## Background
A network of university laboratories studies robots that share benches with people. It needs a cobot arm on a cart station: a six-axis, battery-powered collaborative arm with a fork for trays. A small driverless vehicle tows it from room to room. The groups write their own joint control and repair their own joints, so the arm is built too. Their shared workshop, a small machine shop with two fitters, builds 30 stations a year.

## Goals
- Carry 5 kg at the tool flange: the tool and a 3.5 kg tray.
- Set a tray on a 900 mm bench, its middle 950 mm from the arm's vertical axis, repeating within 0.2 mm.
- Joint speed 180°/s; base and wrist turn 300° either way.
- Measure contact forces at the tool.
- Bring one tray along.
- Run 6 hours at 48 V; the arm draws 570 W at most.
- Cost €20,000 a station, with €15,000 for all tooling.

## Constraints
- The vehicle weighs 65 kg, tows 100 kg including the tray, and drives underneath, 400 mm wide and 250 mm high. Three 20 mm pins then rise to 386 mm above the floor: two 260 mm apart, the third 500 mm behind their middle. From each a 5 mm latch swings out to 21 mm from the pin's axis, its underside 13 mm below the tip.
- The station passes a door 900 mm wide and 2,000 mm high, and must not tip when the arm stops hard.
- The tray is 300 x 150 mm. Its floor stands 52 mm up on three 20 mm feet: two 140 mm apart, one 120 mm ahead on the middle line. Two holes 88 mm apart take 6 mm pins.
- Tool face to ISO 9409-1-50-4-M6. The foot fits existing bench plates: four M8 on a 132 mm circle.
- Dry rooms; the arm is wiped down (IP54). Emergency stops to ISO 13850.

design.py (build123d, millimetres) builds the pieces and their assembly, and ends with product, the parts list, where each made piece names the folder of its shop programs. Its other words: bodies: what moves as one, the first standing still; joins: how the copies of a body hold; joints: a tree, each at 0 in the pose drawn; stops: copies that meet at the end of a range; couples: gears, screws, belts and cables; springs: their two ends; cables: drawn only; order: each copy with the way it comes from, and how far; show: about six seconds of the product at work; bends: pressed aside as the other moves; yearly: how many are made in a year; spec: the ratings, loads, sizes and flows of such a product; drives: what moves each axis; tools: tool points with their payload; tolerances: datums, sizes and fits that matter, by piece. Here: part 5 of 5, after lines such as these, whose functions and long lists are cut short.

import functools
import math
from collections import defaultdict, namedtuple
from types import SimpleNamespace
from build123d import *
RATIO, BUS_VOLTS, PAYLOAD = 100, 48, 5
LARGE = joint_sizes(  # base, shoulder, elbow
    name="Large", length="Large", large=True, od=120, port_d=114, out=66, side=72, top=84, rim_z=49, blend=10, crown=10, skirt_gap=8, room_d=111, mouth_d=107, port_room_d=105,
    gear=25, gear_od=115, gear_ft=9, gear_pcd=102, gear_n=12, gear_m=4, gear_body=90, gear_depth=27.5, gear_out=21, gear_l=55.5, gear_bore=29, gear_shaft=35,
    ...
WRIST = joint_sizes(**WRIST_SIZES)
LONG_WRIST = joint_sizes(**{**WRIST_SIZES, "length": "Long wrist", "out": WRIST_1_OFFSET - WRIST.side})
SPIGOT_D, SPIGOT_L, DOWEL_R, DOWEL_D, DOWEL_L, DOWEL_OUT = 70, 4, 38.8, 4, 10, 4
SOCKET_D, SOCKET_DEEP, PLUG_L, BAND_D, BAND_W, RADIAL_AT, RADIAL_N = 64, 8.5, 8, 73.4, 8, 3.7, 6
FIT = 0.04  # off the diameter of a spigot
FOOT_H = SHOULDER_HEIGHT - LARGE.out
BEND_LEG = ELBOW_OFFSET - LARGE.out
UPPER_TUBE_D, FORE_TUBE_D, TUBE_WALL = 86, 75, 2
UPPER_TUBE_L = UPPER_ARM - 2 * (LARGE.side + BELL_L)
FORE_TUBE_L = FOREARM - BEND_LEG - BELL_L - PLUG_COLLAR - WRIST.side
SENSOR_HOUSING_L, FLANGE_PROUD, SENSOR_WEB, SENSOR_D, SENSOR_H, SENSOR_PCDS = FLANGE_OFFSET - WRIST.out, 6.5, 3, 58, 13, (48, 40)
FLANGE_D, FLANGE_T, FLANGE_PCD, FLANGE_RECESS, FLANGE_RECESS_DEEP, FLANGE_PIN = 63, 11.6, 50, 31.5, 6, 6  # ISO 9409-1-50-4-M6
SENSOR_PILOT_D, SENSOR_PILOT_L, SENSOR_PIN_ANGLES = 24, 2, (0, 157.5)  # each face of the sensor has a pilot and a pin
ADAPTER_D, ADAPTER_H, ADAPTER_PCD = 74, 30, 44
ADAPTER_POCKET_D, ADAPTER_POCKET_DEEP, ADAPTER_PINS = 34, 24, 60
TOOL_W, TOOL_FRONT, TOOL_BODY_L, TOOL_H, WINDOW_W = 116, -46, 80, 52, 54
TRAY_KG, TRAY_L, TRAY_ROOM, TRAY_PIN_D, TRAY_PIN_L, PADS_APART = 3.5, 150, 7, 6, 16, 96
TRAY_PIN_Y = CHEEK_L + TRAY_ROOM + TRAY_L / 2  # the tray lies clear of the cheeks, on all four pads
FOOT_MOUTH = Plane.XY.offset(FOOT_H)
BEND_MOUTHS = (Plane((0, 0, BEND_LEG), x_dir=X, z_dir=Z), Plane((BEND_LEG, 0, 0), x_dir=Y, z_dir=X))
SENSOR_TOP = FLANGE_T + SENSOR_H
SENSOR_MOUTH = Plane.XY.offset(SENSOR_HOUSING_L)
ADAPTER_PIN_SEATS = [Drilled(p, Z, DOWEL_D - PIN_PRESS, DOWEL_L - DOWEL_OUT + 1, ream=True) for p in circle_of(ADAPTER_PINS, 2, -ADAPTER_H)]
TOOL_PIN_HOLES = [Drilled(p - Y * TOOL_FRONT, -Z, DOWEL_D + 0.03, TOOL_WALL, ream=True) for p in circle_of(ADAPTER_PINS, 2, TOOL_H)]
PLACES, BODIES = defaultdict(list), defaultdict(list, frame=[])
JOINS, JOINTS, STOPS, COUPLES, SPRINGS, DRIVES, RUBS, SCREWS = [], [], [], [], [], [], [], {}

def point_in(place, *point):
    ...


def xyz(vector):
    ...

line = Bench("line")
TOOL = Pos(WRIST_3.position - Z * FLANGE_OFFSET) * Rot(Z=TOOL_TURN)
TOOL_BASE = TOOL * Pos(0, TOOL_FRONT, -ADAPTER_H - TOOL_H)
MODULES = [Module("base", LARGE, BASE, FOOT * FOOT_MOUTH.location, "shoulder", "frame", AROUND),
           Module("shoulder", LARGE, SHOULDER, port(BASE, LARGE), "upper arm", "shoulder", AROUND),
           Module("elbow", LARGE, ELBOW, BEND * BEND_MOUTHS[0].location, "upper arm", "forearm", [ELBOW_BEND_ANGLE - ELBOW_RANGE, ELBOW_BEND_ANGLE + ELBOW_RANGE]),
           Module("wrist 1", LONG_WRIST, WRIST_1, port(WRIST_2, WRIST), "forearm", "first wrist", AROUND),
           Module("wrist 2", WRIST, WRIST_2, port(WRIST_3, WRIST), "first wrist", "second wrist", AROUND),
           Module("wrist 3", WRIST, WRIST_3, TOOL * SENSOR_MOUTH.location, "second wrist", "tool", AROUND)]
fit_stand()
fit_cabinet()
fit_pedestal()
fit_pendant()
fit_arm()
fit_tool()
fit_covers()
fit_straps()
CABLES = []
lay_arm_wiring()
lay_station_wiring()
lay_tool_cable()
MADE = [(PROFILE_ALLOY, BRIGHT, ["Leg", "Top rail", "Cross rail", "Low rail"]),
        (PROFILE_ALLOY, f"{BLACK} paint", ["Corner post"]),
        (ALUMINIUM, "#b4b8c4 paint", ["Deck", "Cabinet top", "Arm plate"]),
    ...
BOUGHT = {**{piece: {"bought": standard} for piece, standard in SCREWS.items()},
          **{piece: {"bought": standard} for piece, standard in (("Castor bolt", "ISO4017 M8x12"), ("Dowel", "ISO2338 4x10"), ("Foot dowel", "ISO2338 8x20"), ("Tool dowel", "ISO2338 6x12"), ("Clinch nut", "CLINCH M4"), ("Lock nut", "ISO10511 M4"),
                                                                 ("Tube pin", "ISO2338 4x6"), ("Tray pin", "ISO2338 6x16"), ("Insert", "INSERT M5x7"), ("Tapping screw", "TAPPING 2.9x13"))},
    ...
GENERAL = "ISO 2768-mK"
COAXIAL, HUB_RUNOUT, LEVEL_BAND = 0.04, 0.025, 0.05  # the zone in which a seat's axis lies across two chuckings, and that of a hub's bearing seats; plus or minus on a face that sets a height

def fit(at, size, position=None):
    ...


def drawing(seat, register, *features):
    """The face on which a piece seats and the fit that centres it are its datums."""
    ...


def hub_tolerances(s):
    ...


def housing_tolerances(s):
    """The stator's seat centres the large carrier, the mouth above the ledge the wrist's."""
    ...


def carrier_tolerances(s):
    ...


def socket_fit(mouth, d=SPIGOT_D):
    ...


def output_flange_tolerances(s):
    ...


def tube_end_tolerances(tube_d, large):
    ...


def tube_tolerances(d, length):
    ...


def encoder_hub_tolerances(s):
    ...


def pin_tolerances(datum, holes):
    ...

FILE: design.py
# Held closer than the general tolerance: every register, spigot and bearing seat of the arm, what sets the encoders' gap and the brakes' preload, the tool's two pins, and the faces of ISO 9409-1
# The rotor's rear bearing lies 0.065 off the carrier's seat at most (register 0.035, housing 0.02, carrier 0.01); the pilot's play and the glue line take up 0.07
# Housing, carrier and the two hubs move a read head's gap by 0.2 at most, of the 0.5 that it allows either way
TOLERANCES = {**{f"{s.length} hub": hub_tolerances(s) for s in (LARGE, WRIST, LONG_WRIST)},
              **{f"{s.length} housing": housing_tolerances(s) for s in (LARGE, WRIST, LONG_WRIST)},
              **{f"{s.name} carrier": carrier_tolerances(s) for s in (LARGE, WRIST)},
              **{f"{s.name} output flange": output_flange_tolerances(s) for s in (LARGE, WRIST)},
              **{f"{s.name} encoder hub": encoder_hub_tolerances(s) for s in (LARGE, WRIST)},
              "Upper bell": tube_end_tolerances(UPPER_TUBE_D, True), "Forearm bell": tube_end_tolerances(FORE_TUBE_D, True), "Forearm plug": tube_end_tolerances(FORE_TUBE_D, False),
              "Upper tube": tube_tolerances(UPPER_TUBE_D, UPPER_TUBE_L), "Forearm tube": tube_tolerances(FORE_TUBE_D, FORE_TUBE_L),
              "Foot": drawing((DOWEL_R, 0, FOOT_H), socket_fit(FOOT_MOUTH)),
              "Elbow bend": drawing((DOWEL_R, 0, BEND_LEG), *map(socket_fit, BEND_MOUTHS)),
              "Sensor housing": drawing((SOCKET_D / 2 + 2, 0, SENSOR_HOUSING_L), socket_fit(SENSOR_MOUTH, SOCKET_D), fit((SENSOR_PILOT_D / 2, 0, SENSOR_TOP + SENSOR_WEB / 2), "H7", COAXIAL)),
              "Tool adapter": pin_tolerances([0, ADAPTER_PINS / 2, -ADAPTER_H], ADAPTER_PIN_SEATS),
              "Tool body": pin_tolerances([0, -TOOL_FRONT, TOOL_H], TOOL_PIN_HOLES),
              "Tool flange": {"general": GENERAL, "datums": [[FLANGE_PCD / 2, 0, 0], [FLANGE_RECESS / 2, 0, FLANGE_RECESS_DEEP / 2]],
                              "features": [*(fit((x, y, FLANGE_RECESS_DEEP / 2), size) for x, y, size in ((FLANGE_RECESS / 2, 0, "H7"), (0, FLANGE_PCD / 2, "H7"), (FLANGE_D / 2, 0, "h8"))),
                                           fit(((SENSOR_PILOT_D - FIT) / 2, 0, FLANGE_T + SENSOR_PILOT_L / 2), "h7", COAXIAL)]}}

# The job, as seconds and six joint angles: run the fork level under the tray in the niche, lift it out, set it down on the left, draw back, come home, and let the brakes drop
JOB = [(0.9, (26, -46, -3.5, -49.5, 0, -18)), (0.5, (32.5, -51, -25, -76, 0, -24.5)), (0.25, (32.5, -46, -29.5, -75.5, 0, -24.5)), (0.5, (26, -39.5, -8.5, -48, 0, -18)), (0.4, (23, -37, 15, -22, 0, -15)),
       (1.4, (-60, -30, -2, -32, 0, 158)), (0.4, (-60, -42, 5, -37, 0, 158)), (0.4, (-53.5, -41.5, -20, -61.5, 0, 151.5)), (0.7, (-40, -10, -5, -15, 35, 100)), (0.9, (0, 0, 0, 0, 0, 0))]

product = {
    "name": "Cobot arm on a cart station",
    "yearly": 30,
    "pieces": {**{piece: {"folder": piece.lower().replace(" ", "_"), "material": material, "finish": finish} for material, finish, pieces in MADE for piece in pieces}, **BOUGHT},
    "bodies": dict(BODIES),
    "joins": JOINS,
    "joints": JOINTS,
    "stops": STOPS,
    "couples": COUPLES,
    "springs": SPRINGS,
    "bends": RUBS,  # each moving joint's flat ring is pressed aside by the wear ring that slides on it
    "drives": DRIVES,
    "tools": [{"on": "Tool flange-1", "at": xyz(TOOL.position), "payload_kg": PAYLOAD}],
    # Supply rails
    #   48 V, 30 A: battery (own protection board), main breaker, controller; 10 mm2 red and black. Nothing else is on the battery's terminals, so the breaker isolates all.
    #   48 V, switched side, 6 mm2 to the fuse block: 1 A for the gauge; 20 A and the charge diode for the charge socket, 4 mm2, whose contacts are dead without a charger.
    #   48 V arm bus, limited to 20 A: the controller's two safety contactors, then board to board through all six joints, with the RS-485 pair (violet); 2.5 mm2 to the elbow.
    #   48 V to the wrists, 1 mm2 with 8 A plugs: all of it behind the 7 A fuse at the elbow board's outlet; these plugs fit no unfused socket. Base and shoulder have the same
    #   board, with that outlet empty. One large joint takes 15 A at peak torque and full speed; the controller shares the 20 A out, and charges the boards' capacitors through a resistor first.
    #   Each board's DC link: polymer capacitors, good for 8.3 A of ripple at 20 kHz (large) and 3.5 A (wrist); the bridges draw 7 A and 2.5 A at peak torque.
    #   24 V, 2.5 A: converter, fed from the controller's fused output; through the terminal strip to fan, lamp and wireless link.
    #   24 V, 2 A: the controller's own, for tray, dock and latch sensors, buttons and, by the tool cable, the camera. 12 V, 1.5 A: the controller's own, for the pendant.
    #   12 V and 3.3 V: made on each drive board, for its gate driver, controller, monitor and read heads.
    # Loads and inputs
    #   Each motor: the three half bridges of its joint's board, by three phase leads (15.2 A large, 5.5 A wrist, at peak torque); its thermistor by two white leads in the same plug.
    #   Each brake solenoid: a pulsed switch on the same board, by two leads. Without power its pin drops into the star.
    #   Each joint's two encoders: read heads soldered under that board, read by its controller and checked by its monitor. Force sensor and tool socket: the bus's last hop.
    #   Both emergency stops: two channels each, by the yellow cable and the pendant's, to the controller's safety inputs. The stop is of category 1: the drives brake
    #   for 0.5 s at most, then the contactors open and the pins drop. If the supply fails, each braking motor feeds its own board, which holds the pin up until the rotor is slow.
    #   Dock and latch sensors: by six grey cables to the safeguard input. The three dock sensors in series are one channel (each pin is fully in), the three latch sensors
    #   the other (each latch lies over its ledge). The contactors close only while all six report, so the stand is held down at front and rear whenever the arm has power.
    #   Freedrive button: by the pendant's cable.
    "cables": CABLES,
    "order": line.steps,
    "show": [*({"move": {**dict(zip((module.name for module in MODULES), angles)), "fan": 1440 * (k + 1)}, "seconds": seconds} for k, (seconds, angles) in enumerate(JOB)),
             {"move": {f"{module.name} brake pin": -module.s.brake_stroke for module in MODULES}, "seconds": 0.3}],
    "tolerances": TOLERANCES,
    # 570 W is the most that the arm draws over a job; the station's mean is 240 W, which 80 % of the battery's 1920 Wh feeds for 6.4 hours
    # The fork's load is a full tray: the arm's rating less the tool. Carried level at full reach, it asks 13.8 N m of wrist 1. The charge plug goes in with 60 N
    "spec": {"grams": 95000, "volts": BUS_VOLTS, "watts": 570, "run_hours": 6, "mates": [["Tool flange-1", "PCD 50"], ["Foot-1", "PCD 132"]],
             "loads": [{"on": "Fork-1", "newtons": math.ceil(9.81 * TRAY_KG), "way": [0, 0, -1], "at": xyz(point_in(TOOL_BASE, 0, TRAY_PIN_Y, 0))},
                       {"on": "Charge socket-1", "newtons": 60, "way": [0, 1, 0]}]},
}
